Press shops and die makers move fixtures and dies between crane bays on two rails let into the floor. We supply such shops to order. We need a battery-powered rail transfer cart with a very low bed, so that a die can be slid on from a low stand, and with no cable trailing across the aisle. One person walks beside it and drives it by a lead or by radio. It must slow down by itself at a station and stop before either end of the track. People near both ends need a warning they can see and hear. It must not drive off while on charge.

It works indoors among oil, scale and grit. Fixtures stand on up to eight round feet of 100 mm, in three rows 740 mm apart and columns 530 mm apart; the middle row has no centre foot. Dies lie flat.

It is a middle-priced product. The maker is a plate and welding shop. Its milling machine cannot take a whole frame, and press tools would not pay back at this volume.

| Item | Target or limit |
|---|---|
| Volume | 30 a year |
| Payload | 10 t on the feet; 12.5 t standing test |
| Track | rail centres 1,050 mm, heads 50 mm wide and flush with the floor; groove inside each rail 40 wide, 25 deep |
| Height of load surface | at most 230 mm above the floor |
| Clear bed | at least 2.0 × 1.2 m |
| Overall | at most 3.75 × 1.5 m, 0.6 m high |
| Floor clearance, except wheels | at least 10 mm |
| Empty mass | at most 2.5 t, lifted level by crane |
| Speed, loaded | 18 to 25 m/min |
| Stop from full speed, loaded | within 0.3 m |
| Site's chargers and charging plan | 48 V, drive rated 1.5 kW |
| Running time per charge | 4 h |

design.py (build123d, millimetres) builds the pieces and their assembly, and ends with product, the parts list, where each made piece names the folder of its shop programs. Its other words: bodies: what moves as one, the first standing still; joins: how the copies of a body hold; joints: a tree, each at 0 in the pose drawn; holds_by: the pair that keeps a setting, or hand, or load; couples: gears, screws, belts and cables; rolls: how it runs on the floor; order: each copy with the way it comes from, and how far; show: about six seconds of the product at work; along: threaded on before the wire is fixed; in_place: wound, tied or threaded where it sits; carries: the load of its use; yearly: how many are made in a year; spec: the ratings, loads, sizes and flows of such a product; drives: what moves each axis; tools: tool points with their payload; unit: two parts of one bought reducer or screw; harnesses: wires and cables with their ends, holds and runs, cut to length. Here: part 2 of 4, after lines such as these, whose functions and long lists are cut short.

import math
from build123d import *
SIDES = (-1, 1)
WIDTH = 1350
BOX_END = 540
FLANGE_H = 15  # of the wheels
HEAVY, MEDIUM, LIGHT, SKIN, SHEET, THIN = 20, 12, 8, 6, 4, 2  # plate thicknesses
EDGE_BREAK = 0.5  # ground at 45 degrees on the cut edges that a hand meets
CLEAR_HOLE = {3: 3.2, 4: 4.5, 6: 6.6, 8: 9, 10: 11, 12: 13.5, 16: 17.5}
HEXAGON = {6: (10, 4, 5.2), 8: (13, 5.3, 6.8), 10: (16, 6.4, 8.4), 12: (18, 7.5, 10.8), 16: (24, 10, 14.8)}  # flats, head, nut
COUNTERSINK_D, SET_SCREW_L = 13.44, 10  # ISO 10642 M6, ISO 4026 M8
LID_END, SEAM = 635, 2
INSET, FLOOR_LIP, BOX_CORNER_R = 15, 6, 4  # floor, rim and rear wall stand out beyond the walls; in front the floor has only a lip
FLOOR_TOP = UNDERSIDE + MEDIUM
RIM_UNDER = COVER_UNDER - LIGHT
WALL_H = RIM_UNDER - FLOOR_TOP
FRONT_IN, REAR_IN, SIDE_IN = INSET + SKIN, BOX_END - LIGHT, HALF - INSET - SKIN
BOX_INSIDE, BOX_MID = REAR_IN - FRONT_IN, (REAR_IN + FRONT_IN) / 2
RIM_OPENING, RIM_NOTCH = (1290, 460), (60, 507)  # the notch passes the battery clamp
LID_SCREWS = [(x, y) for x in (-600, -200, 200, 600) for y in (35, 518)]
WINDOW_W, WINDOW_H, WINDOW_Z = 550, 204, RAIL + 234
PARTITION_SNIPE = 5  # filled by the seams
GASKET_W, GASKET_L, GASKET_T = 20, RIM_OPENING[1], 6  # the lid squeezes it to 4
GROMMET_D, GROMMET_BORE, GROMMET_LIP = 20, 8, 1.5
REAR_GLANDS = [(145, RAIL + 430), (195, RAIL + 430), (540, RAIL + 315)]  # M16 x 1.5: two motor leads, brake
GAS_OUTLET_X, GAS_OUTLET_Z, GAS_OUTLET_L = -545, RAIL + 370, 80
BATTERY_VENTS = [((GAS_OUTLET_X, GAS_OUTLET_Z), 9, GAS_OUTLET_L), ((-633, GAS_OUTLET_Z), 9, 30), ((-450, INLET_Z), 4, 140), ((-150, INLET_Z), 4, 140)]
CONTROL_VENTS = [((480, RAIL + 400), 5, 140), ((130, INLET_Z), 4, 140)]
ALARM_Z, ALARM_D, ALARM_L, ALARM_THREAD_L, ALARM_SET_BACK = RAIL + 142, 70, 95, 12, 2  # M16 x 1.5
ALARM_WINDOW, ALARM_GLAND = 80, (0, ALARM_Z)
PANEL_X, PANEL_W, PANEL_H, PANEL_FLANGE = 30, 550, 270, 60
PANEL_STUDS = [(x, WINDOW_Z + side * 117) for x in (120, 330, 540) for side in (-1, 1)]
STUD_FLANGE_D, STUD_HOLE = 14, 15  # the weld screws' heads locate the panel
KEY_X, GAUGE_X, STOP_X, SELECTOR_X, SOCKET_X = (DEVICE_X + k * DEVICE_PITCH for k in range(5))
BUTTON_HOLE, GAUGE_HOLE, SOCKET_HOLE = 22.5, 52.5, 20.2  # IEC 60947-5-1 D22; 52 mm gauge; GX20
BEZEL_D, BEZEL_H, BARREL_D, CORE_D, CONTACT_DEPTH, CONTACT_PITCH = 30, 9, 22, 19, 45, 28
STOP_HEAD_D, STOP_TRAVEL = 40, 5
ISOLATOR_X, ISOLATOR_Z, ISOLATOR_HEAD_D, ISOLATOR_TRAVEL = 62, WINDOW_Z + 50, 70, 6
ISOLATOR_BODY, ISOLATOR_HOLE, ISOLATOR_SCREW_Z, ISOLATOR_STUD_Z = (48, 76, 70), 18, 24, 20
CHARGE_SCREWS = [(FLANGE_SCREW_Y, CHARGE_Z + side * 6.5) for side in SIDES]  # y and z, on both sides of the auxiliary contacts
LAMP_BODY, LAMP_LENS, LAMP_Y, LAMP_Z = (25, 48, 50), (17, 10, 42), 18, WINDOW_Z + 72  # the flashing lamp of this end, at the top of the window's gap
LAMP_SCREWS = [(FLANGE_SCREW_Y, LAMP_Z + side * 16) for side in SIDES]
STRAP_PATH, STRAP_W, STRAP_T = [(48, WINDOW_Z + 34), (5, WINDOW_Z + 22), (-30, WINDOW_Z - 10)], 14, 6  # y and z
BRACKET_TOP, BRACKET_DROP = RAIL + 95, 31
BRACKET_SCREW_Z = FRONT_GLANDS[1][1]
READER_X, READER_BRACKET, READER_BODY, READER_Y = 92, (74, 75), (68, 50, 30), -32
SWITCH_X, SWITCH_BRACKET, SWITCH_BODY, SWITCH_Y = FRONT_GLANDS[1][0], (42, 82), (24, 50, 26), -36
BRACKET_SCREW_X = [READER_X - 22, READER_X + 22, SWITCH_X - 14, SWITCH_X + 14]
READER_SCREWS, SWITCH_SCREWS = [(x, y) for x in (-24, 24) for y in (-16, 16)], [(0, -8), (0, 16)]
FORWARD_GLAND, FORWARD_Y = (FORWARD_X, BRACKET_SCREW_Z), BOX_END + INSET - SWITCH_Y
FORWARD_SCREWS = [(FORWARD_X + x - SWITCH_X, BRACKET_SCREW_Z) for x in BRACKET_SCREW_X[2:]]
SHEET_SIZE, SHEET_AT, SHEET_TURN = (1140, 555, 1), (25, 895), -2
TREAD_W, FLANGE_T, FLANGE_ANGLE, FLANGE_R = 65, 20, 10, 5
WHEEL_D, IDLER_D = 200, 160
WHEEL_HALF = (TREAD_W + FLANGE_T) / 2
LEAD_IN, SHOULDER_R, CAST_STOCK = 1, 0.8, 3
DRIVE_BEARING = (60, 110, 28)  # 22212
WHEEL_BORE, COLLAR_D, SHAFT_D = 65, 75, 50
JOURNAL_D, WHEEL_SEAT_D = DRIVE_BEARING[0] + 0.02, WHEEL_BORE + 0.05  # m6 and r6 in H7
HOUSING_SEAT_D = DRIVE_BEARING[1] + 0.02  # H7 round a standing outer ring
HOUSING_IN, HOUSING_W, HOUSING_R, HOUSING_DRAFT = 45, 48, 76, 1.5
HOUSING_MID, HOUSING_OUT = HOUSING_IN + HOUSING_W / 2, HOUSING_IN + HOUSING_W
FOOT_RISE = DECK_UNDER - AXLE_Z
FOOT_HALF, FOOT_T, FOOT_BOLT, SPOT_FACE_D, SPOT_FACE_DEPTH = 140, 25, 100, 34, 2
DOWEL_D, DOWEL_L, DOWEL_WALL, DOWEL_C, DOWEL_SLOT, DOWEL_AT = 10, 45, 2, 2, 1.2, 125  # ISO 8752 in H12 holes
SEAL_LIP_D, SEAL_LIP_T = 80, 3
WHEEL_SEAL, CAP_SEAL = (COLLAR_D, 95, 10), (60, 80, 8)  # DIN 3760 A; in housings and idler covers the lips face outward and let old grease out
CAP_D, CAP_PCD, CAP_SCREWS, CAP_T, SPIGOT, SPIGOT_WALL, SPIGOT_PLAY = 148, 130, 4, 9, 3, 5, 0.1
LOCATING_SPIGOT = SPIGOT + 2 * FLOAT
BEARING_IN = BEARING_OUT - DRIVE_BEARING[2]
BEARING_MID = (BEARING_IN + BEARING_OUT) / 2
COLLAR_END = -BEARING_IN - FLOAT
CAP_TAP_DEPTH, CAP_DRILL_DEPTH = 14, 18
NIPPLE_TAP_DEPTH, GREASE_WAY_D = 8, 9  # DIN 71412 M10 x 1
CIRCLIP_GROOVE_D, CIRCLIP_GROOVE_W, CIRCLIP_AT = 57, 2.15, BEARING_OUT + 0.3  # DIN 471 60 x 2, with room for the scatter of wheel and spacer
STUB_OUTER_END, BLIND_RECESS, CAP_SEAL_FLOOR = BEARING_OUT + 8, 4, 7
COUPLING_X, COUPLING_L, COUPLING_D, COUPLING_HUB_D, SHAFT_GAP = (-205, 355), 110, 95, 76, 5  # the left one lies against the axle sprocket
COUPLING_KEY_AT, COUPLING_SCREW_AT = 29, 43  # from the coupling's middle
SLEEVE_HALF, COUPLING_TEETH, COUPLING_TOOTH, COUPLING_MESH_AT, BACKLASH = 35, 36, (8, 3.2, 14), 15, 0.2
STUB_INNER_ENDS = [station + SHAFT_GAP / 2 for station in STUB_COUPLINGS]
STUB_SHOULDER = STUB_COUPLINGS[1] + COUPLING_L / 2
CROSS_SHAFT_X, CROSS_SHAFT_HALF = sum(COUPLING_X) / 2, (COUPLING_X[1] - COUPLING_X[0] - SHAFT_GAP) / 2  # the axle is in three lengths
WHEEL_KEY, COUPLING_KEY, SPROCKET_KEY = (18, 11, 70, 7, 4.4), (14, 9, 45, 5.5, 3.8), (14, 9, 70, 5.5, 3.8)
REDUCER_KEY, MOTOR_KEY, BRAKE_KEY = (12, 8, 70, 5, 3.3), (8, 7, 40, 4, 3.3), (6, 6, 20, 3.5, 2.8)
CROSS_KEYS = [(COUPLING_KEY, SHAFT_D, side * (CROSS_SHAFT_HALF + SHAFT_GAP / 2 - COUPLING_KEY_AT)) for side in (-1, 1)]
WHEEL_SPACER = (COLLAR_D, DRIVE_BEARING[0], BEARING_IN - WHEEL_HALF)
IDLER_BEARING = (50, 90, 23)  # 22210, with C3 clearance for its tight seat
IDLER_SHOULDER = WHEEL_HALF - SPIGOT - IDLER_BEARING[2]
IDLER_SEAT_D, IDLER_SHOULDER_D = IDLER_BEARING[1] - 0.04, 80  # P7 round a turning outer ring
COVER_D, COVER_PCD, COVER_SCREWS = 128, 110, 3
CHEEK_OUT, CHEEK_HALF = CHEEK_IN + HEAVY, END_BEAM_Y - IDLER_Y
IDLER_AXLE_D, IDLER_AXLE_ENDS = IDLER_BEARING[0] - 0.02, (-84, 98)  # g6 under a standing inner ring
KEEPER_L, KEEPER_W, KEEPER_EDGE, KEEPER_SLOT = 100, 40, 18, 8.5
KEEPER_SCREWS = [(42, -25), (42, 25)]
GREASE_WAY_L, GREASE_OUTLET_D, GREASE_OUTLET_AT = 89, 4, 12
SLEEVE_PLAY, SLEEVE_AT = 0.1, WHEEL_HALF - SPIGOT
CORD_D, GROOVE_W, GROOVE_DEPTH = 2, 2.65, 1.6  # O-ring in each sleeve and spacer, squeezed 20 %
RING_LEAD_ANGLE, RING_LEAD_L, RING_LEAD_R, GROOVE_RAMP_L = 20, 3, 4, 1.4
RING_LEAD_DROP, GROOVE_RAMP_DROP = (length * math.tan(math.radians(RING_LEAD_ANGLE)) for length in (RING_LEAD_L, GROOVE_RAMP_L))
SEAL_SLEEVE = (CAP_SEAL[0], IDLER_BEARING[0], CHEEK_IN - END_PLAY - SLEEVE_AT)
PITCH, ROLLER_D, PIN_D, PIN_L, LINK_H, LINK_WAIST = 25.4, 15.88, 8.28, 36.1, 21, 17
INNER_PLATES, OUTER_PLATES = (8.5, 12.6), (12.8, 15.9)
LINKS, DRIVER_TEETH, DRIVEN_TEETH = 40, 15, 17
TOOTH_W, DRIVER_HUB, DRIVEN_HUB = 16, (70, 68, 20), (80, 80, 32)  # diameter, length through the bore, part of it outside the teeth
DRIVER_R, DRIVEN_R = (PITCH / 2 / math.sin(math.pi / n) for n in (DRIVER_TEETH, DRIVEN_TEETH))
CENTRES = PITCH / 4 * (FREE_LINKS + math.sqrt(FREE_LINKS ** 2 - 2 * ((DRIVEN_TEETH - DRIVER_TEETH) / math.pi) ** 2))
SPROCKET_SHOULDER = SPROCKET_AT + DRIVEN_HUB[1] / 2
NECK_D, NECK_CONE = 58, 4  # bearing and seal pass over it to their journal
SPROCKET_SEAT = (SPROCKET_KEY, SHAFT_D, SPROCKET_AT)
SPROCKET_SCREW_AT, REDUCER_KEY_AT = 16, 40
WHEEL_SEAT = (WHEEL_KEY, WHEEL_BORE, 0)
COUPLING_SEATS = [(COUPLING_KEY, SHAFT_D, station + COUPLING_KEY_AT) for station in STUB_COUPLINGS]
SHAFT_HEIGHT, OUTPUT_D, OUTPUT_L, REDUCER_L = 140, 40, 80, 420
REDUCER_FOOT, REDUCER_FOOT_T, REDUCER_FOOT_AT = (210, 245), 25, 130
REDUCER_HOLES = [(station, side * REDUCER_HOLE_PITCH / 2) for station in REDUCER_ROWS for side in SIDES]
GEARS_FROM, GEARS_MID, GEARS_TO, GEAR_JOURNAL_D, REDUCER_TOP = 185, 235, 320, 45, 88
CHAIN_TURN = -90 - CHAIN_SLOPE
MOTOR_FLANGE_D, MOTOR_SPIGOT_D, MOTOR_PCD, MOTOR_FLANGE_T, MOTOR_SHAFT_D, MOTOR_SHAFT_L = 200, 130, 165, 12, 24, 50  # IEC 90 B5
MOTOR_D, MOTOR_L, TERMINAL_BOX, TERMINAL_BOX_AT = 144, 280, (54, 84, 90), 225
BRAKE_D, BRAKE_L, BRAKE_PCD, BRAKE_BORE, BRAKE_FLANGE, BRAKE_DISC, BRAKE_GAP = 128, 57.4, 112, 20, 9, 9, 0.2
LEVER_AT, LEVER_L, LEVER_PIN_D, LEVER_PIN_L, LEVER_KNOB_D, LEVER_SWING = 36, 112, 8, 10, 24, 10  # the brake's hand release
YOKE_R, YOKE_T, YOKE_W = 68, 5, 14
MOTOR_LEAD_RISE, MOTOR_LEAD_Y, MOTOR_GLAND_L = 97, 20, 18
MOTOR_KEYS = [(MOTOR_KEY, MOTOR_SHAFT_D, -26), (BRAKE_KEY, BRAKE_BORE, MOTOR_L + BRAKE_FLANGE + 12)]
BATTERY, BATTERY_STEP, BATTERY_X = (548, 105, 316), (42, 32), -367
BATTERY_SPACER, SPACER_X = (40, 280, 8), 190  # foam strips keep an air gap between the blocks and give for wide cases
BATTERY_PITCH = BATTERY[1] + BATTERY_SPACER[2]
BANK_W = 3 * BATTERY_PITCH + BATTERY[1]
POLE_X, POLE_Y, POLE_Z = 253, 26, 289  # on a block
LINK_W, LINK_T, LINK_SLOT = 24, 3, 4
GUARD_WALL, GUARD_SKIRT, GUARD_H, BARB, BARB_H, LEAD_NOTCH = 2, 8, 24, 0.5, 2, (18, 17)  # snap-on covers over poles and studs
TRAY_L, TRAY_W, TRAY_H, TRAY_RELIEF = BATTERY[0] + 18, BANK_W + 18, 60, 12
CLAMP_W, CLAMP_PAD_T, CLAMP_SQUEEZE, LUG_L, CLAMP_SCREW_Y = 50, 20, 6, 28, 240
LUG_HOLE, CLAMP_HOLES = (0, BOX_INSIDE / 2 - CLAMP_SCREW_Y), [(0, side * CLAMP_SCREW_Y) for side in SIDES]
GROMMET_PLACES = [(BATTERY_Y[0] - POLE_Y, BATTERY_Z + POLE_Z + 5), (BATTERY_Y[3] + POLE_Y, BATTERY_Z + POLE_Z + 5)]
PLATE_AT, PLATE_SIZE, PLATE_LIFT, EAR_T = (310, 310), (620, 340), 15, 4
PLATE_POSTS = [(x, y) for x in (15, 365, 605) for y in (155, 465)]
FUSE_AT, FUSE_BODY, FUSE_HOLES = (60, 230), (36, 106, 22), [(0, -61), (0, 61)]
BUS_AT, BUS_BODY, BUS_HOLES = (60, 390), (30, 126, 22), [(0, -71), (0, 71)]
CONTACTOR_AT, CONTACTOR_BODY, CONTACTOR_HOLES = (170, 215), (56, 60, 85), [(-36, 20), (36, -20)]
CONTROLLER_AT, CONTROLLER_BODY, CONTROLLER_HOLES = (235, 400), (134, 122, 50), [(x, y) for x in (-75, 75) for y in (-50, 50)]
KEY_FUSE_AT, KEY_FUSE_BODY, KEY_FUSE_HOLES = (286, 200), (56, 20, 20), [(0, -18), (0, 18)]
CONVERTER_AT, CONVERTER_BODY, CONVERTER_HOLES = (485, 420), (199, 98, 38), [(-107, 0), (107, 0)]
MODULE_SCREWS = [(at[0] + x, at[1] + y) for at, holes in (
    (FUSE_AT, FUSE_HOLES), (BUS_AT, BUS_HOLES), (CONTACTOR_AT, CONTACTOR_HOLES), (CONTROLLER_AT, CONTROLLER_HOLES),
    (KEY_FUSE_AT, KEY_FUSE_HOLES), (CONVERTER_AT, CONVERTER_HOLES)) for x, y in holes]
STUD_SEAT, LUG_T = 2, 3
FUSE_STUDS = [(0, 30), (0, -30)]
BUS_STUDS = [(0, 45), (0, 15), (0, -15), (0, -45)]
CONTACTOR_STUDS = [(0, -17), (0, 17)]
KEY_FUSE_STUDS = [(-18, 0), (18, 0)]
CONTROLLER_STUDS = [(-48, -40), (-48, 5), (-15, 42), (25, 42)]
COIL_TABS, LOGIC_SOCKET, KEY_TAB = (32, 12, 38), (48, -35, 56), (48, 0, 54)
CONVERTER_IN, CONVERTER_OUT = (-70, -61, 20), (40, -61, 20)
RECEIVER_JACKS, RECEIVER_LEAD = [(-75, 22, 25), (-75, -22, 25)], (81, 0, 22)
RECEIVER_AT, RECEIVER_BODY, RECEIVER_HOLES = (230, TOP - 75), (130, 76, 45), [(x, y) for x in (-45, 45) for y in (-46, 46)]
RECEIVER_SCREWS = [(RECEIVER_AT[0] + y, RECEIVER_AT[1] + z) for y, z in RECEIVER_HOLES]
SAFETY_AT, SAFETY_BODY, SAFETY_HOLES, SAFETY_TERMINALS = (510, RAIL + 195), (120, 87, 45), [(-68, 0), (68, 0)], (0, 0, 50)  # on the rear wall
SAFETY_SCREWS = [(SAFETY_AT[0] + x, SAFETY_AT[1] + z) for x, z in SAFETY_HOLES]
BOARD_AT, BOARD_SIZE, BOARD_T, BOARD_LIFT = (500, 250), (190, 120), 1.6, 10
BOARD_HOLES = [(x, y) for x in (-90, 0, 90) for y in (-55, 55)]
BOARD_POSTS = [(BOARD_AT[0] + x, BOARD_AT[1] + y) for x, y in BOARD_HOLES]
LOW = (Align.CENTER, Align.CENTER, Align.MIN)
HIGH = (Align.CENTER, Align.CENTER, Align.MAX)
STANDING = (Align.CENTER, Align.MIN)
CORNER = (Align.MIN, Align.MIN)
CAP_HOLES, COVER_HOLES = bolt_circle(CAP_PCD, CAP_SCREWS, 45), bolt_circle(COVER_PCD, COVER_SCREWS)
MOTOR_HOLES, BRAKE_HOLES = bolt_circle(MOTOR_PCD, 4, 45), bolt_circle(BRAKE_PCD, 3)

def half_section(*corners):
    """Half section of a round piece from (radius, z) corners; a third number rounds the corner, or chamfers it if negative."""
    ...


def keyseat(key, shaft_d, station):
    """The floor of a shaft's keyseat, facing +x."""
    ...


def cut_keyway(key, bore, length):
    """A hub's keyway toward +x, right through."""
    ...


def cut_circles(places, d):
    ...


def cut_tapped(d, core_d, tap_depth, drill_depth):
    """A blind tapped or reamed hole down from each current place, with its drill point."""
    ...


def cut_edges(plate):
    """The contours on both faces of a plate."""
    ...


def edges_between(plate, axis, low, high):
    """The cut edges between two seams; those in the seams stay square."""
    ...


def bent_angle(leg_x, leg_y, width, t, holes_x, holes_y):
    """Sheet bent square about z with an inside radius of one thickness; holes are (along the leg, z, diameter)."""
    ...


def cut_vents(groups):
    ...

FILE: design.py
def make_rear_wall():
    with BuildPart() as wall:
        with BuildSketch():
            with Locations((0, FLOOR_TOP)):
                Rectangle(WIDTH, WALL_H, align=STANDING)
            cut_circles(REAR_GLANDS, 16)
            cut_circles([FORWARD_GLAND, ALARM_GLAND], 12)
            cut_circles(FORWARD_SCREWS + SAFETY_SCREWS, 4)
            cut_vents(BATTERY_VENTS + CONTROL_VENTS)
        extrude(amount=LIGHT)
        chamfer(edges_between(wall, Axis.Y, FLOOR_TOP, RIM_UNDER), EDGE_BREAK)
    return wall.part


def make_side_wall():
    with BuildPart() as wall:
        with BuildSketch():
            with Locations((FRONT_IN, FLOOR_TOP)):
                Rectangle(BOX_INSIDE, WALL_H, align=CORNER)
        extrude(amount=SKIN)
    return wall.part


def make_partition():
    with BuildPart() as wall:
        with BuildSketch() as outline:
            with Locations((FRONT_IN, FLOOR_TOP)):
                Rectangle(BOX_INSIDE, WALL_H, align=CORNER)
            chamfer(outline.vertices(), PARTITION_SNIPE)
            cut_circles(GROMMET_PLACES, GROMMET_D)
            cut_circles(RECEIVER_SCREWS, 4)
        extrude(amount=SHEET)
    return wall.part


def make_partition_cap():
    """Carries the gasket across the rim's opening."""
    with BuildPart() as cap:
        with BuildSketch():
            Rectangle(GASKET_W, GASKET_L)
        extrude(amount=SHEET)
    return cap.part


def make_partition_gasket():
    with BuildPart() as gasket:
        with BuildSketch():
            Rectangle(GASKET_W, GASKET_L)
        extrude(amount=GASKET_T)
    return gasket.part


def make_box_rim():
    with BuildPart() as rim:
        with BuildSketch() as outline:
            Rectangle(WIDTH, BOX_END, align=STANDING)
            fillet(outline.vertices().group_by(Axis.Y)[0], BOX_CORNER_R)
            with Locations((0, BOX_MID)):
                RectangleRounded(*RIM_OPENING, 5, mode=Mode.SUBTRACT)
            with Locations((BATTERY_X, BOX_MID)):
                RectangleRounded(*RIM_NOTCH, 5, mode=Mode.SUBTRACT)
            with Locations((GAS_OUTLET_X, BOX_MID)):
                Rectangle(GAS_OUTLET_L, BOX_END, align=STANDING, mode=Mode.SUBTRACT)
            cut_circles(LID_SCREWS, 6)
        extrude(amount=LIGHT)
        chamfer(cut_edges(rim), EDGE_BREAK)
    return rim.part


def make_lid():
    with BuildPart() as lid:
        with BuildSketch() as outline:
            Rectangle(WIDTH, LID_END, align=STANDING)
            fillet(outline.vertices(), BOX_CORNER_R)
        extrude(amount=SKIN)
        with Locations(*[(x, y, SKIN) for x, y in LID_SCREWS]):
            CounterSinkHole(CLEAR_HOLE[6] / 2, COUNTERSINK_D / 2, counter_sink_angle=90)
        chamfer(cut_edges(lid), EDGE_BREAK)
    return lid.part


def make_battery_tray():
    """A pan with open corners, which stops the blocks on all four sides."""
    with BuildPart() as tray:
        for plane, span, length in ((Plane.XZ, TRAY_L, TRAY_W), (Plane.YZ, TRAY_W, TRAY_L)):
            with BuildSketch(plane) as section:
                Rectangle(span, TRAY_H, align=STANDING)
                with Locations((0, SHEET)):
                    Rectangle(span - 2 * SHEET, TRAY_H, align=STANDING, mode=Mode.SUBTRACT)
                fillet(section.vertices().group_by(Axis.Y)[1], SHEET)
                fillet(section.vertices().group_by(Axis.Y)[0], 2 * SHEET)
            extrude(amount=length / 2 - TRAY_RELIEF, both=True)
    return tray.part


def make_battery_spacer():
    with BuildPart() as strip:
        with BuildSketch():
            Rectangle(*BATTERY_SPACER[:2], align=STANDING)
        extrude(amount=BATTERY_SPACER[2])
    return strip.part


def make_clamp_lug():
    with BuildPart() as lug:
        with BuildSketch() as outline:
            Rectangle(CLAMP_W, LUG_L, align=STANDING)
            fillet(outline.vertices().group_by(Axis.Y)[-1], 8)
            cut_circles([LUG_HOLE], 8)
        extrude(amount=LIGHT)
    return lug.part


def make_clamp_bar():
    with BuildPart() as bar:
        with BuildSketch():
            RectangleRounded(CLAMP_W, RIM_NOTCH[1] - 4, 6)
            cut_circles(CLAMP_HOLES, CLEAR_HOLE[8])
        extrude(amount=MEDIUM)
    return bar.part


def make_clamp_pad():
    with BuildPart() as pad:
        with BuildSketch():
            RectangleRounded(CLAMP_W, BANK_W, 3)
        extrude(amount=CLAMP_PAD_T)
    return pad.part


def make_battery_link():
    span = BATTERY_PITCH - 2 * POLE_Y
    with BuildPart() as link:
        with BuildSketch():
            SlotCenterToCenter(span + LINK_SLOT, LINK_W, rotation=90)
            with GridLocations(0, span, 1, 2):
                SlotCenterToCenter(LINK_SLOT, CLEAR_HOLE[8], rotation=90, mode=Mode.SUBTRACT)
        extrude(amount=LINK_T)
    return link.part


def make_mounting_plate():
    with BuildPart() as plate:
        with BuildSketch():
            with Locations(PLATE_AT):
                RectangleRounded(*PLATE_SIZE, 5)
            cut_circles(PLATE_POSTS, CLEAR_HOLE[6])
            cut_circles(MODULE_SCREWS, 4)
            cut_circles(BOARD_POSTS, 3)
        extrude(amount=SHEET)
    return plate.part


def make_relay_board():
    with BuildPart() as board:
        with BuildSketch():
            Rectangle(*BOARD_SIZE)
            cut_circles(BOARD_HOLES, CLEAR_HOLE[3])
        extrude(amount=BOARD_T)
    return board.part


# Legs, width, thickness and the holes of both legs
PANEL_FORM = (PANEL_W, PANEL_FLANGE, PANEL_H, SHEET,
              [(x - PANEL_X, z - WINDOW_Z, d) for x, z, d in (
                  *[(x, WINDOW_Z, BUTTON_HOLE) for x in (KEY_X, STOP_X, SELECTOR_X)], (GAUGE_X, WINDOW_Z, GAUGE_HOLE), (SOCKET_X, WINDOW_Z, SOCKET_HOLE),
                  (ISOLATOR_X, ISOLATOR_Z, ISOLATOR_HOLE), *[(ISOLATOR_X, ISOLATOR_Z + side * ISOLATOR_SCREW_Z, CLEAR_HOLE[4]) for side in (-1, 1)],
                  *[(x, z, STUD_HOLE) for x, z in PANEL_STUDS])],
              [(y - FRONT_IN, z - WINDOW_Z, 4) for y, z in (*CHARGE_SCREWS, *LAMP_SCREWS, STRAP_PATH[0])])
READER_FORM = (READER_BRACKET[1], BRACKET_DROP, READER_BRACKET[0], SHEET,
               [(INSET - READER_Y - y, x, CLEAR_HOLE[4]) for x, y in READER_SCREWS],
               [(BRACKET_TOP - BRACKET_SCREW_Z, x - READER_X, CLEAR_HOLE[4]) for x in BRACKET_SCREW_X[:2]])
SWITCH_FORM = (SWITCH_BRACKET[1], BRACKET_DROP, SWITCH_BRACKET[0], SHEET,
               [(INSET - SWITCH_Y - y, x, CLEAR_HOLE[4]) for x, y in SWITCH_SCREWS],
               [(BRACKET_TOP - BRACKET_SCREW_Z, 0, CLEAR_HOLE[12]), *[(BRACKET_TOP - BRACKET_SCREW_Z, x - SWITCH_X, CLEAR_HOLE[4]) for x in BRACKET_SCREW_X[2:]]])


def make_control_panel():
    return bent_angle(*PANEL_FORM)


def make_reader_bracket():
    return bent_angle(*READER_FORM)


def make_switch_bracket():
    return bent_angle(*SWITCH_FORM)


def make_cable_strap():
    """A soft finger that keeps the charger's lead off the isolator's knob; the origin is its screw."""
    with BuildPart() as strap:
        with BuildSketch():
            with BuildLine(mode=Mode.PRIVATE):
                arc = ThreePointArc(*[(y - STRAP_PATH[0][0], z - STRAP_PATH[0][1]) for y, z in STRAP_PATH])
            SlotArc(arc, STRAP_W)
            Circle(CLEAR_HOLE[4] / 2, mode=Mode.SUBTRACT)
        extrude(amount=STRAP_T)
    return strap.part


def make_cover_sheet():
    with BuildPart() as sheet:
        with BuildSketch():
            RectangleRounded(*SHEET_SIZE[:2], 5)
        extrude(amount=SHEET_SIZE[2])
    return sheet.part


# ---------------------------------------------------------------- running gear

def rim_corners(tread_d):
    """Flange and tread, from the flange's back to the outer face."""
    r, gauge_face = tread_d / 2, FLANGE_T - WHEEL_HALF
    lean = FLANGE_H * math.tan(math.radians(FLANGE_ANGLE))
    return [(r + FLANGE_H, -WHEEL_HALF, -2), (r + FLANGE_H, gauge_face - lean, FLANGE_R), (r, gauge_face, FLANGE_R), (r, WHEEL_HALF, -3)]


def make_drive_wheel():
    with BuildPart() as wheel:
        revolve(half_section((WHEEL_BORE / 2, -WHEEL_HALF, -LEAD_IN), *rim_corners(WHEEL_D), (WHEEL_BORE / 2, WHEEL_HALF, -LEAD_IN)), Axis.Z)
        cut_keyway(WHEEL_KEY, WHEEL_BORE, WHEEL_HALF)
    return wheel.part


def make_idler_wheel():
    seat, shoulder = IDLER_SEAT_D / 2, IDLER_SHOULDER_D / 2
    with BuildPart() as wheel:
        revolve(half_section((seat, -WHEEL_HALF, -LEAD_IN), *rim_corners(IDLER_D), (seat, WHEEL_HALF, -LEAD_IN), (seat, IDLER_SHOULDER),
                             (shoulder, IDLER_SHOULDER), (shoulder, -IDLER_SHOULDER), (seat, -IDLER_SHOULDER)), Axis.Z)
        with Locations(Pos(0, 0, WHEEL_HALF), Pos(0, 0, -WHEEL_HALF) * Rot(180, 0, 0)):
            with PolarLocations(COVER_PCD / 2, COVER_SCREWS):
                cut_tapped(8, 6.8, CAP_TAP_DEPTH, CAP_DRILL_DEPTH)
    return wheel.part


def stub_corners(inner_end, *step):
    """Coupling seat, the step up from it, inner journal, collar, wheel seat, outer journal and the O-ring's lead-in."""
    journal, collar, seat = JOURNAL_D / 2, COLLAR_D / 2, WHEEL_SEAT_D / 2
    return [(0, inner_end), (SHAFT_D / 2, inner_end, -LEAD_IN), *step, (journal, COLLAR_END, SHOULDER_R), (collar, COLLAR_END, -LEAD_IN), (collar, -WHEEL_HALF),
            (seat, -WHEEL_HALF, SHOULDER_R), (seat, WHEEL_HALF - 1, -LEAD_IN), (journal, WHEEL_HALF - 1, SHOULDER_R),
            (journal, STUB_OUTER_END - RING_LEAD_L, RING_LEAD_R), (journal - RING_LEAD_DROP, STUB_OUTER_END), (0, STUB_OUTER_END)]


SPROCKET_STUB = stub_corners(STUB_INNER_ENDS[0], (SHAFT_D / 2, SPROCKET_SHOULDER, SHOULDER_R), (NECK_D / 2, SPROCKET_SHOULDER, -0.5),
                             (NECK_D / 2, STUB_SHOULDER - NECK_CONE), (JOURNAL_D / 2, STUB_SHOULDER))
PLAIN_STUB = stub_corners(STUB_INNER_ENDS[1], (SHAFT_D / 2, STUB_SHOULDER, SHOULDER_R), (JOURNAL_D / 2, STUB_SHOULDER, -1.5))
SPROCKET_STUB_SEATS, PLAIN_STUB_SEATS = [WHEEL_SEAT, SPROCKET_SEAT, COUPLING_SEATS[0]], [WHEEL_SEAT, COUPLING_SEATS[1]]


def keyed_stub(corners, seats):
    """The circlip bears on its groove's square outer flank; the O-ring climbs the ramp on the inner one."""
    journal, root, flank = JOURNAL_D / 2, CIRCLIP_GROOVE_D / 2, CIRCLIP_AT + CIRCLIP_GROOVE_W
    with BuildPart() as axle:
        revolve(half_section(*corners), Axis.Z)
        revolve(half_section((journal, CIRCLIP_AT - GROOVE_RAMP_L), (journal, flank), (root, flank), (root, CIRCLIP_AT),
                             (journal - GROOVE_RAMP_DROP, CIRCLIP_AT)), Axis.Z, mode=Mode.SUBTRACT)
        for key, d, station in seats:
            extrude(keyseat(key, d, station), amount=key[1], mode=Mode.SUBTRACT)
    return axle.part


def make_sprocket_axle():
    return keyed_stub(SPROCKET_STUB, SPROCKET_STUB_SEATS)


def make_stub_axle():
    return keyed_stub(PLAIN_STUB, PLAIN_STUB_SEATS)


def make_cross_shaft():
    with BuildPart() as shaft:
        with BuildSketch():
            Circle(SHAFT_D / 2)
        extrude(amount=CROSS_SHAFT_HALF, both=True)
        for key, d, station in CROSS_KEYS:
            extrude(keyseat(key, d, station), amount=key[1], mode=Mode.SUBTRACT)
    return shaft.part


def housing_outline(stock=0):
    """The housing on its parting plane; the foot faces +x and may carry stock."""
    back = FOOT_RISE - FOOT_T - SPOT_FACE_DEPTH
    with BuildSketch() as outline:
        with BuildLine():
            Polyline((0, -HOUSING_R), (back, -HOUSING_R), (back, -FOOT_HALF), (FOOT_RISE + stock, -FOOT_HALF),
                     (FOOT_RISE + stock, FOOT_HALF), (back, FOOT_HALF), (back, HOUSING_R), (0, HOUSING_R))
            ThreePointArc((0, HOUSING_R), (-HOUSING_R, 0), (0, -HOUSING_R))
        make_face()
        fillet(outline.vertices().group_by(Axis.X)[1], 5)
    return outline.sketch


def make_bearing_housing():
    """Its cap goes on at +z; the foot faces +x."""
    half, seat, seal, lip = HOUSING_W / 2, HOUSING_SEAT_D / 2, WHEEL_SEAL[1] / 2, SEAL_LIP_D / 2
    shoulder = BEARING_IN - HOUSING_MID
    with BuildPart() as housing:
        extrude(housing_outline(CAST_STOCK), amount=half, both=True, taper=HOUSING_DRAFT)
        split(bisect_by=Plane.YZ.offset(FOOT_RISE), keep=Keep.BOTTOM)
        chamfer(housing.faces().filter_by(Plane.XY).edges(), EDGE_BREAK)
        revolve(half_section((0, -half), (lip, -half), (lip, SEAL_LIP_T - half), (seal, SEAL_LIP_T - half), (seal, shoulder, -LEAD_IN), (seat, shoulder),
                             (seat, half - LEAD_IN), (seat + LEAD_IN, half), (0, half)), Axis.Z, mode=Mode.SUBTRACT)
        with Locations(*[Pos(FOOT_RISE - FOOT_T - 10, side * FOOT_BOLT, 0) * Rot(0, -90, 0) for side in (-1, 1)]):
            CounterBoreHole(CLEAR_HOLE[16] / 2, SPOT_FACE_D / 2, 10)
        with Locations(*[Pos(FOOT_RISE, side * DOWEL_AT, 0) * Rot(0, 90, 0) for side in SIDES]):
            Hole(DOWEL_D / 2)
        with Locations(*[(x, y, half) for x, y in CAP_HOLES]):
            cut_tapped(8, 6.8, CAP_TAP_DEPTH, CAP_DRILL_DEPTH)
        with Locations(Pos(0, HOUSING_R, BEARING_MID - HOUSING_MID) * Rot(-90, 0, 0)):  # grease way to the bearing's groove
            cut_tapped(10, GREASE_WAY_D, NIPPLE_TAP_DEPTH, HOUSING_R - seat + 2)
    return housing.part


def bearing_cap(d, holes, bore, sealed, reach=SPIGOT):
    """Its flange bears on z = 0, and its spigot reaches into the bearing's seat."""
    spigot, relief, seal = (bore - SPIGOT_PLAY) / 2, bore / 2 - SPIGOT_WALL, CAP_SEAL[1] / 2
    mouth, way = CAP_SEAL_FLOOR - CAP_SEAL[2], CAP_SEAL[0] / 2 + 2
    if sealed:
        middle = [(way, CAP_T), (way, CAP_SEAL_FLOOR), (seal, CAP_SEAL_FLOOR), (seal, mouth, -LEAD_IN), (relief, mouth)]
    else:
        middle = [(0, CAP_T), (0, BLIND_RECESS), (relief, BLIND_RECESS)]
    with BuildPart() as cap:
        revolve(half_section((relief, -reach), (spigot, -reach, -0.5), (spigot, 0), (d / 2, 0), (d / 2, CAP_T, -1), *middle), Axis.Z)
        with Locations(*[(x, y, CAP_T) for x, y in holes]):
            Hole(CLEAR_HOLE[8] / 2)
    return cap.part


def make_seal_cap():
    return bearing_cap(CAP_D, CAP_HOLES, DRIVE_BEARING[1], True)


def make_blind_cap():
    return bearing_cap(CAP_D, CAP_HOLES, DRIVE_BEARING[1], False, LOCATING_SPIGOT)


def make_idler_cover():
    return bearing_cap(COVER_D, COVER_HOLES, IDLER_BEARING[1], True)


def spacer_ring(d, shaft_d, length):
    """A lip seal runs on it; the O-ring in its bore keeps the grease in and makes it stay with its shaft."""
    bore = (shaft_d + SLEEVE_PLAY) / 2
    with BuildPart() as ring:
        revolve(half_section((bore, 0, -0.5), (d / 2, 0, -LEAD_IN), (d / 2, length, -LEAD_IN), (bore, length, -0.5)), Axis.Z)
        with Locations((0, 0, length / 2)):
            Cylinder(shaft_d / 2 + GROOVE_DEPTH, GROOVE_W, mode=Mode.SUBTRACT)
    return ring.part


def make_wheel_spacer():
    return spacer_ring(*WHEEL_SPACER)


def make_seal_sleeve():
    return spacer_ring(*SEAL_SLEEVE)


def make_idler_axle():
    """Keeper slot and grease outlet face +x."""
    r, (inner, outer) = IDLER_AXLE_D / 2, IDLER_AXLE_ENDS
    with BuildPart() as axle:
        revolve(half_section((0, inner), (r, inner, -2), (r, outer, -LEAD_IN), (0, outer)), Axis.Z)
        with Locations((KEEPER_EDGE, 0, CHEEK_OUT + LIGHT / 2)):
            Box(r, 2 * r, KEEPER_SLOT, align=(Align.MIN, Align.CENTER, Align.CENTER), mode=Mode.SUBTRACT)
        with Locations((0, 0, outer)):
            cut_tapped(10, GREASE_WAY_D, NIPPLE_TAP_DEPTH, GREASE_WAY_L)
        with Locations(Pos(0, 0, GREASE_OUTLET_AT) * Rot(0, 90, 0)):
            Cylinder(GREASE_OUTLET_D / 2, r + 1, align=LOW, mode=Mode.SUBTRACT)
    return axle.part


def make_keeper_plate():
    with BuildPart() as keeper:
        with BuildSketch():
            with Locations((KEEPER_EDGE + KEEPER_W / 2, 0)):
                RectangleRounded(KEEPER_W, KEEPER_L, 4)
            cut_circles(KEEPER_SCREWS, CLEAR_HOLE[10])
        extrude(amount=LIGHT)
    return keeper.part


# ---------------------------------------------------------------- bought: bearings, seals, chain set, drive

def raceway_radius(size):
    bore, d, _ = size
    return d / 2 - 0.1 * (d - bore)


def make_outer_ring(size):
    """Of a spherical roller bearing, with its grease groove."""
    _, d, width = size
    with BuildPart() as ring:
        Cylinder(d / 2, width)
        chamfer(ring.edges().filter_by(GeomType.CIRCLE), 1)
        Sphere(raceway_radius(size), mode=Mode.SUBTRACT)
        revolve(half_section((d / 2 - 1, -2), (d / 2, -2), (d / 2, 2), (d / 2 - 1, 2)), Axis.Z, mode=Mode.SUBTRACT)
    return ring.part


def make_inner_ring(size):
    """With both rows of rollers drawn as bands"""
    bore, d, width = size
    r, land, half = bore / 2, bore / 2 + 0.125 * (d - bore), width / 2
    with BuildPart() as ring:
        Sphere(raceway_radius(size) - 0.03)
        with Locations((0, 0, -half / 2), (0, 0, half / 2)):
            rows = Cylinder(d / 2, half - 3, mode=Mode.PRIVATE)
        add(rows, mode=Mode.INTERSECT)
        Cylinder(land, width, mode=Mode.SUBTRACT)
        revolve(half_section((r, -half, -1.2), (land, -half), (land, half), (r, half, -1.2)), Axis.Z)
    return ring.part


def make_shaft_seal(size):
    """Its back is on z = 0; drawn as fitted, without the oversize of its jacket and lip"""
    r, room, width = size[0] / 2, (size[1] - size[0]) / 2, size[2]
    case = [(0.93, 0), (1, 0.1), (1, 0.9), (0.93, 1), (0.72, 1), (0.72, 0.28)]
    lip = [(0.3, 0.28), (0.4, 0.66), (0.3, 0.95), (0.23, 0.95), (0, 0.72), (0.2, 0.28), (0.22, 0)]
    with BuildPart() as seal:
        revolve(half_section(*[(r + a * room, b * width) for a, b in case], *[(r + a * width, b * width) for a, b in lip]), Axis.Z)
    return seal.part


def make_o_ring(bore):
    with BuildPart() as ring:
        Torus((bore + CORD_D) / 2, CORD_D / 2)
    return ring.part


def make_key(key):
    """It lies along z on its seat, x = 0."""
    with BuildPart() as bar:
        with BuildSketch(Plane.YZ):
            SlotOverall(key[2], key[0], rotation=90)
        extrude(amount=key[1])
        chamfer(bar.edges().group_by(Axis.X)[0] + bar.edges().group_by(Axis.X)[-1], 0.4)
    return bar.part


def cut_hub_lock(station):
    """A coupling hub's keyway, and the hole of the set screw over it."""
    cut_keyway(COUPLING_KEY, SHAFT_D, COUPLING_L / 2)
    with Locations(Pos(0, 0, station) * Rot(0, 90, 0)):
        Cylinder(8 / 2, COUPLING_HUB_D / 2 + 1, align=LOW, mode=Mode.SUBTRACT)


def make_gear_coupling():
    """Rigid hub, toward +z, and toothed sleeve of a flex-rigid coupling; it sits on the stub axle and carries the cross shaft's end."""
    half, bore, hub, sleeve = COUPLING_L / 2, SHAFT_D / 2 + 0.02, COUPLING_HUB_D / 2, COUPLING_D / 2
    with BuildPart() as coupling:
        revolve(half_section((bore, SHAFT_GAP / 2), (hub + 0.5, SHAFT_GAP / 2), (hub + 0.5, -SLEEVE_HALF), (sleeve, -SLEEVE_HALF, -2), (sleeve, SLEEVE_HALF, -2),
                             (hub, SLEEVE_HALF), (hub, half, -1), (bore, half, -1.5)), Axis.Z)
        with Locations((0, 0, -COUPLING_MESH_AT)):
            with PolarLocations(hub, COUPLING_TEETH):
                Box(COUPLING_TOOTH[0] + 0.1, COUPLING_TOOTH[1] + BACKLASH, COUPLING_TOOTH[2] + 2, mode=Mode.SUBTRACT)
        cut_hub_lock(COUPLING_SCREW_AT)
    return coupling.part


def make_coupling_hub():
    """The coupling's one hinge, on the cross shaft; its crowned teeth are drawn straight"""
    half, bore, hub = COUPLING_L / 2, SHAFT_D / 2 + 0.02, COUPLING_HUB_D / 2
    with BuildPart() as crowned:
        revolve(half_section((bore, -half, -1.5), (hub, -half, -1), (hub, -SHAFT_GAP / 2), (bore, -SHAFT_GAP / 2)), Axis.Z)
        with Locations((0, 0, -COUPLING_MESH_AT)):
            with PolarLocations(hub, COUPLING_TEETH):
                Box(*COUPLING_TOOTH)
        cut_hub_lock(-COUPLING_SCREW_AT)
    return crowned.part

def chain_pins():
    """Pin centres, clockwise from the top of the driver, which turns about the origin; the driven sprocket lies along +x."""
    lean = math.asin((DRIVER_R - DRIVEN_R) / CENTRES)
    run, wrap = CENTRES * math.cos(lean) / PITCH, DRIVEN_TEETH * (0.5 - lean / math.pi)
    sin, cos, turn = math.sin(lean), math.cos(lean), math.degrees(lean)
    pins = []
    for k in range(LINKS):
        if k < run:
            pins.append(Vector(sin, cos) * DRIVER_R + Vector(cos, -sin) * k * PITCH)
        elif k < run + wrap:
            pins.append(Vector(CENTRES, 0) + Vector(0, DRIVEN_R).rotate(Axis.Z, -turn - (k - run) * 360 / DRIVEN_TEETH))
        elif k < 2 * run + wrap:
            pins.append(Vector(CENTRES, 0) + Vector(sin, -cos) * DRIVEN_R - Vector(cos, sin) * (k - run - wrap) * PITCH)
        else:
            pins.append(Vector(0, -DRIVER_R).rotate(Axis.Z, turn - (k - 2 * run - wrap) * 360 / DRIVER_TEETH))
    return pins


def make_chain():
    pins = chain_pins()
    links = [Location((p + q) / 2, (0, 0, math.degrees(math.atan2(q.Y - p.Y, q.X - p.X)))) for p, q in zip(pins, pins[1:] + pins[:1])]
    with BuildSketch() as plate:
        SlotCenterToCenter(PITCH, LINK_H)
        cut_circles([(0, side * (LINK_WAIST + PITCH) / 2) for side in (-1, 1)], PITCH)
    with BuildPart() as chain:
        with Locations(*pins):
            Cylinder(PIN_D / 2, PIN_L)
            Cylinder(ROLLER_D / 2, 2 * INNER_PLATES[0])
        for places, (near, far) in ((links[::2], INNER_PLATES), (links[1::2], OUTER_PLATES)):
            with BuildSketch(Plane.XY.offset(near), Plane.XY.offset(-far)):
                with Locations(*places):
                    add(plate.sketch)
            extrude(amount=far - near)
    return chain.part


def make_sprocket(teeth, centre, bore, hub, key):
    """Teeth about z = 0, keyway toward +x; the teeth stand as they meet the chain."""
    pitch_r, (hub_d, length, nose) = PITCH / 2 / math.sin(math.pi / teeth), hub
    seated = max(chain_pins(), key=lambda pin: pin.X if centre else -pin.X)
    phase = math.degrees(math.atan2(seated.Y, seated.X - centre)) + CHAIN_TURN
    tip, side, seat, flank = pitch_r + 6, TOOTH_W / 2, 0.51 * ROLLER_D, math.radians(62)
    foot = (pitch_r - seat * math.cos(flank), seat * math.sin(flank))
    head = (foot[0] + 12 * math.sin(flank), foot[1] + 12 * math.cos(flank))
    with BuildSketch() as gap:
        with BuildLine():
            ThreePointArc(foot, (pitch_r - seat, 0), (foot[0], -foot[1]))
            Polyline((foot[0], -foot[1]), (head[0], -head[1]), head, foot)
        make_face()
    with BuildPart() as sprocket:
        revolve(half_section((bore / 2 + 0.02, -side - nose, -LEAD_IN), (hub_d / 2, -side - nose, -1), (hub_d / 2, -side), (tip - 12, -side), (tip, 3 - side), (tip, side - 3),
                             (tip - 12, side), (hub_d / 2, side), (hub_d / 2, length - side - nose, -1), (bore / 2 + 0.02, length - side - nose, -1.5)), Axis.Z)
        with BuildSketch():
            with PolarLocations(0, teeth, phase):
                add(gap.sketch)
        extrude(amount=side, both=True, mode=Mode.SUBTRACT)
        cut_keyway(key, bore, length)
        with Locations(Pos(0, 0, SPROCKET_SCREW_AT) * Rot(0, 90, 0)):  # the set screw over the key
            Cylinder(8 / 2, hub_d / 2, align=LOW, mode=Mode.SUBTRACT)
    return sprocket.part


def make_reducer_case():
    """On the output axis, z from the shaft's end toward the motor; the foot lies toward -x."""
    start, end, bore = REDUCER_FOOT_AT, REDUCER_FOOT_AT + REDUCER_FOOT[1], GEAR_JOURNAL_D / 2 + 0.05
    with BuildPart() as case:
        with Locations((-SHAFT_HEIGHT, 0, start)):
            Box(REDUCER_FOOT_T, *REDUCER_FOOT, align=(Align.MIN, Align.CENTER, Align.MIN))
        with BuildSketch(Plane.XY.offset(start + 45)):
            with Locations((REDUCER_TOP, 0)):
                RectangleRounded(215, 185, 40, align=(Align.MAX, Align.CENTER))
        extrude(amount=end - start - 90)
        with BuildSketch(Plane.XY.offset(start)):
            with Locations((-30, 0)):
                RectangleRounded(195, 120, 35)
        extrude(amount=end - start)
        revolve(half_section((0, OUTPUT_L), (50, OUTPUT_L, -3), (55, start), (55, end - 2), (72, end + 8), (72, REDUCER_L - 16), (MOTOR_FLANGE_D / 2, REDUCER_L - 16),
                             (MOTOR_FLANGE_D / 2, REDUCER_L), (0, REDUCER_L)), Axis.Z)
        with BuildSketch(Plane.YZ.offset(REDUCER_TOP)):  # inspection cover and breather
            with Locations((0, (start + end) / 2)):
                RectangleRounded(80, 100, 10)
        extrude(amount=5)
        with BuildSketch(Plane.YZ.offset(REDUCER_TOP + 5)):
            with Locations((0, (start + end) / 2)):
                RegularPolygon(10, 6)
        extrude(amount=12)
        revolve(half_section((0, OUTPUT_L), (bore, OUTPUT_L), (bore, GEARS_FROM), (80, GEARS_FROM), (80, GEARS_TO), (bore, GEARS_TO), (bore, REDUCER_L - 5),
                             (MOTOR_SPIGOT_D / 2 + 0.02, REDUCER_L - 5), (MOTOR_SPIGOT_D / 2 + 0.02, REDUCER_L), (0, REDUCER_L)), Axis.Z, mode=Mode.SUBTRACT)
        with BuildSketch(Plane.YZ.offset(-SHAFT_HEIGHT)):
            with Locations(*[(y, station) for station, y in REDUCER_HOLES]):
                Circle(CLEAR_HOLE[16] / 2)
        extrude(amount=REDUCER_FOOT_T, mode=Mode.SUBTRACT)
        with Locations(*[(x, y, REDUCER_L) for x, y in MOTOR_HOLES]):
            Cylinder(10 / 2, 16, align=HIGH, mode=Mode.SUBTRACT)
    return case.part


def make_reducer_output():
    journal, face = GEAR_JOURNAL_D / 2, GEARS_FROM + 0.1
    with BuildPart() as shaft:
        revolve(half_section((0, 0), (OUTPUT_D / 2, 0, -LEAD_IN), (OUTPUT_D / 2, OUTPUT_L), (journal, OUTPUT_L), (journal, face), (76, face), (76, GEARS_MID), (0, GEARS_MID)), Axis.Z)
        extrude(keyseat(REDUCER_KEY, OUTPUT_D, REDUCER_KEY_AT), amount=REDUCER_KEY[1], mode=Mode.SUBTRACT)
    return shaft.part


def make_reducer_input():
    bore, mouth, floor = MOTOR_SHAFT_D / 2 + 0.02, REDUCER_L - 5, REDUCER_L - MOTOR_SHAFT_L - 2
    journal, tip, face = GEAR_JOURNAL_D / 2, GEARS_MID + 0.2, GEARS_TO - 0.1
    with BuildPart() as quill:
        revolve(half_section((0, tip), (30, tip), (30, face), (journal, face), (journal, mouth), (bore, mouth, -LEAD_IN), (bore, floor), (0, floor)), Axis.Z)
        with Locations((0, 0, mouth)):
            cut_keyway(MOTOR_KEY, MOTOR_SHAFT_D, mouth - floor)
    return quill.part


def make_motor_stator():
    """The flange bears on z = 0; the terminal box stands toward +x."""
    r, flange, spigot = MOTOR_D / 2, MOTOR_FLANGE_D / 2, MOTOR_SPIGOT_D / 2
    with BuildPart() as stator:
        with Locations((r - 8, 0, TERMINAL_BOX_AT)):
            Box(*TERMINAL_BOX, align=(Align.MIN, Align.CENTER, Align.CENTER))
        fillet(stator.edges().filter_by(Axis.X), 8)
        with BuildSketch(Plane.XY.offset(TERMINAL_BOX_AT - TERMINAL_BOX[2] / 2)):
            with Locations(*[(MOTOR_LEAD_RISE, side * MOTOR_LEAD_Y) for side in (-1, 1)]):
                RegularPolygon(11, 6)
        extrude(amount=-MOTOR_GLAND_L)
        revolve(half_section((12.55, -3.5), (spigot, -3.5, -0.5), (spigot, 0), (flange, 0), (flange, MOTOR_FLANGE_T), (r, MOTOR_FLANGE_T), (r, 40), (r - 2, 40), (r - 2, 155), (r, 155),
                             (r, MOTOR_L, -4), (12.55, MOTOR_L), (12.55, MOTOR_L - 25), (51, MOTOR_L - 25), (51, 25), (12.55, 25)), Axis.Z)
        with Locations(*MOTOR_HOLES):
            Cylinder(CLEAR_HOLE[10] / 2, MOTOR_FLANGE_T, align=LOW, mode=Mode.SUBTRACT)
        with Locations(*[(x, y, MOTOR_L) for x, y in BRAKE_HOLES]):
            Cylinder(6 / 2, 16, align=HIGH, mode=Mode.SUBTRACT)
    return stator.part


def make_motor_rotor():
    front, tail = MOTOR_SHAFT_D / 2, BRAKE_BORE / 2
    with BuildPart() as rotor:
        revolve(half_section((0, -MOTOR_SHAFT_L), (front, -MOTOR_SHAFT_L, -LEAD_IN), (front, 0), (12.5, 0), (12.5, 25.1), (20, 25.1), (20, 40), (50, 40), (50, 190), (32, 190),
                             (32, MOTOR_L - 25.1), (12.5, MOTOR_L - 25.1), (12.5, MOTOR_L + BRAKE_FLANGE), (tail, MOTOR_L + BRAKE_FLANGE), (tail, MOTOR_L + 36, -LEAD_IN), (0, MOTOR_L + 36)), Axis.Z)
        for key, d, station in MOTOR_KEYS:
            extrude(keyseat(key, d, station), amount=key[1], mode=Mode.SUBTRACT)
    return rotor.part


def make_brake_body():
    """Friction flange, armature plate and coil body on three sleeves."""
    with BuildPart() as body:
        Cylinder(BRAKE_D / 2, BRAKE_L, align=LOW)
        chamfer(body.edges().group_by(Axis.Z)[-1], 1.3)
        with Locations((0, 0, BRAKE_FLANGE)):
            Cylinder(BRAKE_D / 2, BRAKE_DISC + 2 * BRAKE_GAP, align=LOW, mode=Mode.SUBTRACT)
        with Locations(*BRAKE_HOLES):
            Cylinder(5, BRAKE_L, align=LOW)
            Cylinder(3.2, BRAKE_L, align=LOW, mode=Mode.SUBTRACT)
        Cylinder(17.5, BRAKE_L, align=LOW, mode=Mode.SUBTRACT)
        with Locations(*[(0, side * BRAKE_D / 2, LEVER_AT) for side in SIDES]):
            Cylinder(LEVER_PIN_D / 2 + 0.05, 2 * LEVER_PIN_L + 0.2, rotation=(90, 0, 0), mode=Mode.SUBTRACT)
    return body.part


def make_brake_lever():
    """Hand release: a yoke that turns about y and lifts the armature plate; the brake's springs bring it back."""
    outside = YOKE_R + YOKE_T
    with BuildPart() as lever:
        with BuildSketch():
            Circle(outside)
            Circle(YOKE_R, mode=Mode.SUBTRACT)
            split(bisect_by=Plane.YZ.offset(-LEVER_PIN_D))
        extrude(amount=YOKE_W / 2, both=True)
        with Locations(*[Pos(0, side * (BRAKE_D / 2 - LEVER_PIN_L), 0) * Rot(-90 * side, 0, 0) for side in SIDES]):
            Cylinder(LEVER_PIN_D / 2, 2 * LEVER_PIN_L, align=LOW)
        with Locations(Pos(LEVER_L, 0, 0) * Rot(0, 90, 0)):
            Cylinder(5, LEVER_L - YOKE_R - 2, align=HIGH)
            Sphere(LEVER_KNOB_D / 2)
    return lever.part


def make_brake_rotor():
    bore = BRAKE_BORE / 2 + 0.02
    with BuildPart() as rotor:
        revolve(half_section((bore, 0), (17, 0), (17, BRAKE_GAP), (50, BRAKE_GAP), (50, BRAKE_DISC + BRAKE_GAP), (17, BRAKE_DISC + BRAKE_GAP), (17, 22), (bore, 22)), Axis.Z)
        cut_keyway(BRAKE_KEY, BRAKE_BORE, 22)
    return rotor.part


# ---------------------------------------------------------------- bought: electrics

def barbs(place, length, width, mode):
    """On both sides of a case, along the x of the place where its cover sits: the cover's beads, or the grooves that they snap into."""
    play = 0.2 if mode == Mode.SUBTRACT else 0
    with Locations(*[place * Pos(0, side * width / 2, BARB_H - GUARD_SKIRT) for side in SIDES]):
        Box(length + play, 2 * BARB + play, BARB_H + play, mode=mode)


def make_battery():
    length, width, height = BATTERY
    with BuildPart() as block:
        Box(*BATTERY, align=LOW)
        fillet(block.edges().filter_by(Axis.Z), 6)
        with Locations((length / 2, 0, height)):
            Box(2 * BATTERY_STEP[0], width, 2 * BATTERY_STEP[1], mode=Mode.SUBTRACT)
        with Locations((-150, 0, height), (150, 0, height)):  # grips
            Box(40, 90, 30, mode=Mode.SUBTRACT)
        with Locations((POLE_X, -POLE_Y, POLE_Z), (POLE_X, POLE_Y, POLE_Z)):
            Cylinder(10, 10, align=HIGH)
            Cylinder(8 / 2, 16, align=HIGH, mode=Mode.SUBTRACT)
        barbs(Pos(POLE_X, 0, height - BATTERY_STEP[1]), BATTERY_STEP[0], width, Mode.SUBTRACT)
    return block.part


def make_terminal_cover():
    """It fills the step of its block, whose floor is z = 0; links leave at the sides and leads toward +x."""
    (length, height), width = BATTERY_STEP, BATTERY[1]
    with BuildPart() as cover:
        with Locations((0, 0, height)):
            Box(length, width + 2 * GUARD_WALL, height + GUARD_SKIRT, align=HIGH)
        fillet(cover.edges().group_by(Axis.Z)[-1], 1.5)
        with Locations((-GUARD_WALL, 0, height - GUARD_WALL), (0, 0, 0)):
            Box(length, width, height, align=HIGH, mode=Mode.SUBTRACT)
        barbs(Pos(), length, width, Mode.ADD)
        Box(LINK_W + 4, 2 * width, 2 * (POLE_Z + LINK_T + 2 - BATTERY[2] + height), mode=Mode.SUBTRACT)
        with Locations(*[(length / 2, side * POLE_Y) for side in SIDES]):
            Box(4 * GUARD_WALL, *LEAD_NOTCH, align=LOW, mode=Mode.SUBTRACT)
    return cover.part


def module_case(body, holes, studs=(), stud_d=8):
    """A case on z = 0 with an ear at each screw, and terminal studs with their nuts on top."""
    with BuildPart() as module:
        Box(*body, align=LOW)
        fillet(module.edges().filter_by(Axis.Z), 3)
        with BuildSketch():
            with Locations(*holes):
                RectangleRounded(18, 18, 1)
            cut_circles(holes, CLEAR_HOLE[4])
        extrude(amount=EAR_T)
        for x, y in studs:
            with Locations((x, y, body[2])):
                Cylinder(stud_d + 1, STUD_SEAT, align=LOW)
                Cylinder(stud_d / 2, STUD_SEAT + 2 * LUG_T + stud_d + 2, align=LOW)
            with BuildSketch(Plane((x, y, body[2] + STUD_SEAT + 2 * LUG_T))):
                RegularPolygon(HEXAGON[stud_d][0] / 2, 6, major_radius=False)
            extrude(amount=HEXAGON[stud_d][2])
    return module.part


def make_main_fuse():
    with BuildPart() as holder:
        add(module_case(FUSE_BODY, FUSE_HOLES, FUSE_STUDS))
        with Locations((0, 0, FUSE_BODY[2])):
            Box(22, 32, 10, align=LOW)
        barbs(Pos(0, 0, FUSE_BODY[2]) * Rot(0, 0, 90), FUSE_BODY[1], FUSE_BODY[0], Mode.SUBTRACT)
    return holder.part


def make_negative_bar():
    with BuildPart() as bar:
        add(module_case(BUS_BODY, BUS_HOLES, BUS_STUDS))
        barbs(Pos(0, 0, BUS_BODY[2]) * Rot(0, 0, 90), BUS_BODY[1], BUS_BODY[0], Mode.SUBTRACT)
    return bar.part


def make_stud_cover(body, studs):
    """It snaps over a case whose top is z = 0, with notches for the leads beside each stud and in its front end."""
    width, length, _ = body
    with BuildPart() as cover:
        with Locations((0, 0, -GUARD_SKIRT)):
            Box(width + 2 * GUARD_WALL, length + 2 * GUARD_WALL, GUARD_SKIRT + GUARD_H, align=LOW)
            Box(width, length, GUARD_SKIRT + GUARD_H - GUARD_WALL, align=LOW, mode=Mode.SUBTRACT)
        fillet(cover.edges().group_by(Axis.Z)[-1], 1.5)
        barbs(Rot(0, 0, 90), length - 30, width, Mode.ADD)
        with Locations(*studs, Pos(0, -length / 2) * Rot(0, 0, 90)):
            Box(width + 4 * GUARD_WALL, LEAD_NOTCH[0], 2 * LEAD_NOTCH[1], mode=Mode.SUBTRACT)
    return cover.part


def make_contactor():
    with BuildPart() as contactor:
        add(module_case(CONTACTOR_BODY, CONTACTOR_HOLES, CONTACTOR_STUDS))
        with Locations(COIL_TABS):
            Box(4, 24, 28, align=(Align.MAX, Align.CENTER, Align.CENTER))
    return contactor.part


def make_controller():
    with BuildPart() as controller:
        add(module_case(CONTROLLER_BODY, CONTROLLER_HOLES, CONTROLLER_STUDS, 6))
        with Locations(LOGIC_SOCKET, KEY_TAB):
            Box(14, 14, 10, align=HIGH)
        with Locations((0, 0, 22)):  # cooling ribs
            with GridLocations(12, CONTROLLER_BODY[1], 10, 2):
                Box(6, 10, 32, mode=Mode.SUBTRACT)
    return controller.part


def make_key_fuse():
    with BuildPart() as holder:
        add(module_case(KEY_FUSE_BODY, KEY_FUSE_HOLES, KEY_FUSE_STUDS, 6))
        with Locations((0, 0, KEY_FUSE_BODY[2])):
            Box(16, 5, 8, align=LOW)
    return holder.part


def make_converter():
    with BuildPart() as converter:
        add(module_case(CONVERTER_BODY, CONVERTER_HOLES))
        with Locations(CONVERTER_IN, CONVERTER_OUT):
            Box(24, 12, 16, align=(Align.CENTER, Align.MIN, Align.CENTER))
        with Locations((0, 0, CONVERTER_BODY[2])):  # vents
            with GridLocations(14, 0, 12, 1):
                Box(5, 70, 3, mode=Mode.SUBTRACT)
    return converter.part


def make_receiver():
    with BuildPart() as receiver:
        add(module_case(RECEIVER_BODY, RECEIVER_HOLES))
        with Locations(*[Pos(*jack) * Rot(0, 90, 0) for jack in RECEIVER_JACKS]):
            Cylinder(3.2, 10, align=LOW)
        with Locations(Pos(*RECEIVER_LEAD) * Rot(0, -90, 0)):
            Cylinder(9, 16, align=LOW)
    return receiver.part


def make_safety_relay():
    with BuildPart() as relay:
        add(module_case(SAFETY_BODY, SAFETY_HOLES))
        with Locations(SAFETY_TERMINALS):
            Box(62, 14, 6, align=HIGH)
    return relay.part


def make_alarm():
    """The sounder is the base; it screws into its plate at z = 0, and its lead leaves through the thread."""
    r = ALARM_D / 2
    with BuildPart() as base:
        revolve(half_section(*shank(16, ALARM_THREAD_L), (8, 0), (r, 0, 2), (r, ALARM_L / 2), (0, ALARM_L / 2)), Axis.Z)
        with Locations((0, 0, ALARM_L / 4)):  # sound ports
            with PolarLocations(r, 12):
                Box(10, 5, 24, mode=Mode.SUBTRACT)
    return base.part


def make_alarm_lens():
    r, foot = ALARM_D / 2, ALARM_L / 2
    with BuildPart() as lens:
        revolve(half_section((r - 2, foot), (r, foot), (r - 2, ALARM_L, 12), (0, ALARM_L), (0, ALARM_L - 2), (r - 4, ALARM_L - 2, 10)), Axis.Z)
    return lens.part


def make_warning_lamp():
    """Its lens sits on y = 0, and its side lies on x = 0."""
    with BuildPart() as case:
        Box(*LAMP_BODY, align=(Align.MAX, Align.MIN, Align.CENTER))
        fillet(case.edges().filter_by(Axis.Y), 4)
        with Locations(*[Pos(0, y - LAMP_Y, z - LAMP_Z) * Rot(0, 90, 0) for y, z in LAMP_SCREWS]):
            Hole(CLEAR_HOLE[4] / 2)
    return case.part


def make_warning_lens():
    wide, deep, high = LAMP_LENS
    on_case = (Align.CENTER, Align.MAX, Align.CENTER)
    with BuildPart() as lens:
        with Locations((-LAMP_BODY[0] / 2, 0)):
            Box(wide, deep, high, align=on_case)
            fillet(lens.edges().filter_by(Axis.Y) + lens.edges().group_by(Axis.Y)[0], 3)
            Box(wide - 4, deep - 2, high - 4, align=on_case, mode=Mode.SUBTRACT)
    return lens.part


def make_isolator_body():
    """It bears on the panel's back, z = 0; the knob stands toward +z."""
    with BuildPart() as body:
        Box(*ISOLATOR_BODY, align=HIGH)
        fillet(body.edges().filter_by(Axis.Z), 5)
        with Locations((0, -ISOLATOR_STUD_Z, -ISOLATOR_BODY[2]), (0, ISOLATOR_STUD_Z, -ISOLATOR_BODY[2])):
            Cylinder(9, STUD_SEAT, align=HIGH)
            Cylinder(8 / 2, 15, align=HIGH)
        with BuildSketch(Plane.XY.offset(-ISOLATOR_BODY[2] - STUD_SEAT - LUG_T)):
            with Locations((0, -ISOLATOR_STUD_Z), (0, ISOLATOR_STUD_Z)):
                RegularPolygon(HEXAGON[8][0] / 2, 6, major_radius=False)
        extrude(amount=-HEXAGON[8][2])
        Cylinder(7.05, 20 + ISOLATOR_TRAVEL, align=HIGH, mode=Mode.SUBTRACT)
        with Locations((0, -ISOLATOR_SCREW_Z), (0, ISOLATOR_SCREW_Z)):
            Cylinder(4 / 2, 10, align=HIGH, mode=Mode.SUBTRACT)
    return body.part


def make_isolator_knob():
    r = ISOLATOR_HEAD_D / 2
    with BuildPart() as knob:
        revolve(half_section((0, -20), (7, -20), (7, 14.5), (r, 14.5, 2), (r - 3, 42, 8), (0, 42)), Axis.Z)
        with PolarLocations(r + 9, 8):  # finger grips
            Cylinder(12, 42, align=LOW, mode=Mode.SUBTRACT)
    return knob.part


def make_switch_head():
    """Bezel and barrel of a 22 mm control; the panel's face is z = 0."""
    bezel, barrel, pocket = BEZEL_D / 2, BARREL_D / 2, CORE_D / 2 + 0.05
    with BuildPart() as head:
        revolve(half_section((0, -16), (barrel, -16), (barrel, 0), (bezel, 0), (bezel, BEZEL_H, -1.5), (pocket, BEZEL_H), (pocket, -STOP_TRAVEL), (0, -STOP_TRAVEL)), Axis.Z)
    return head.part
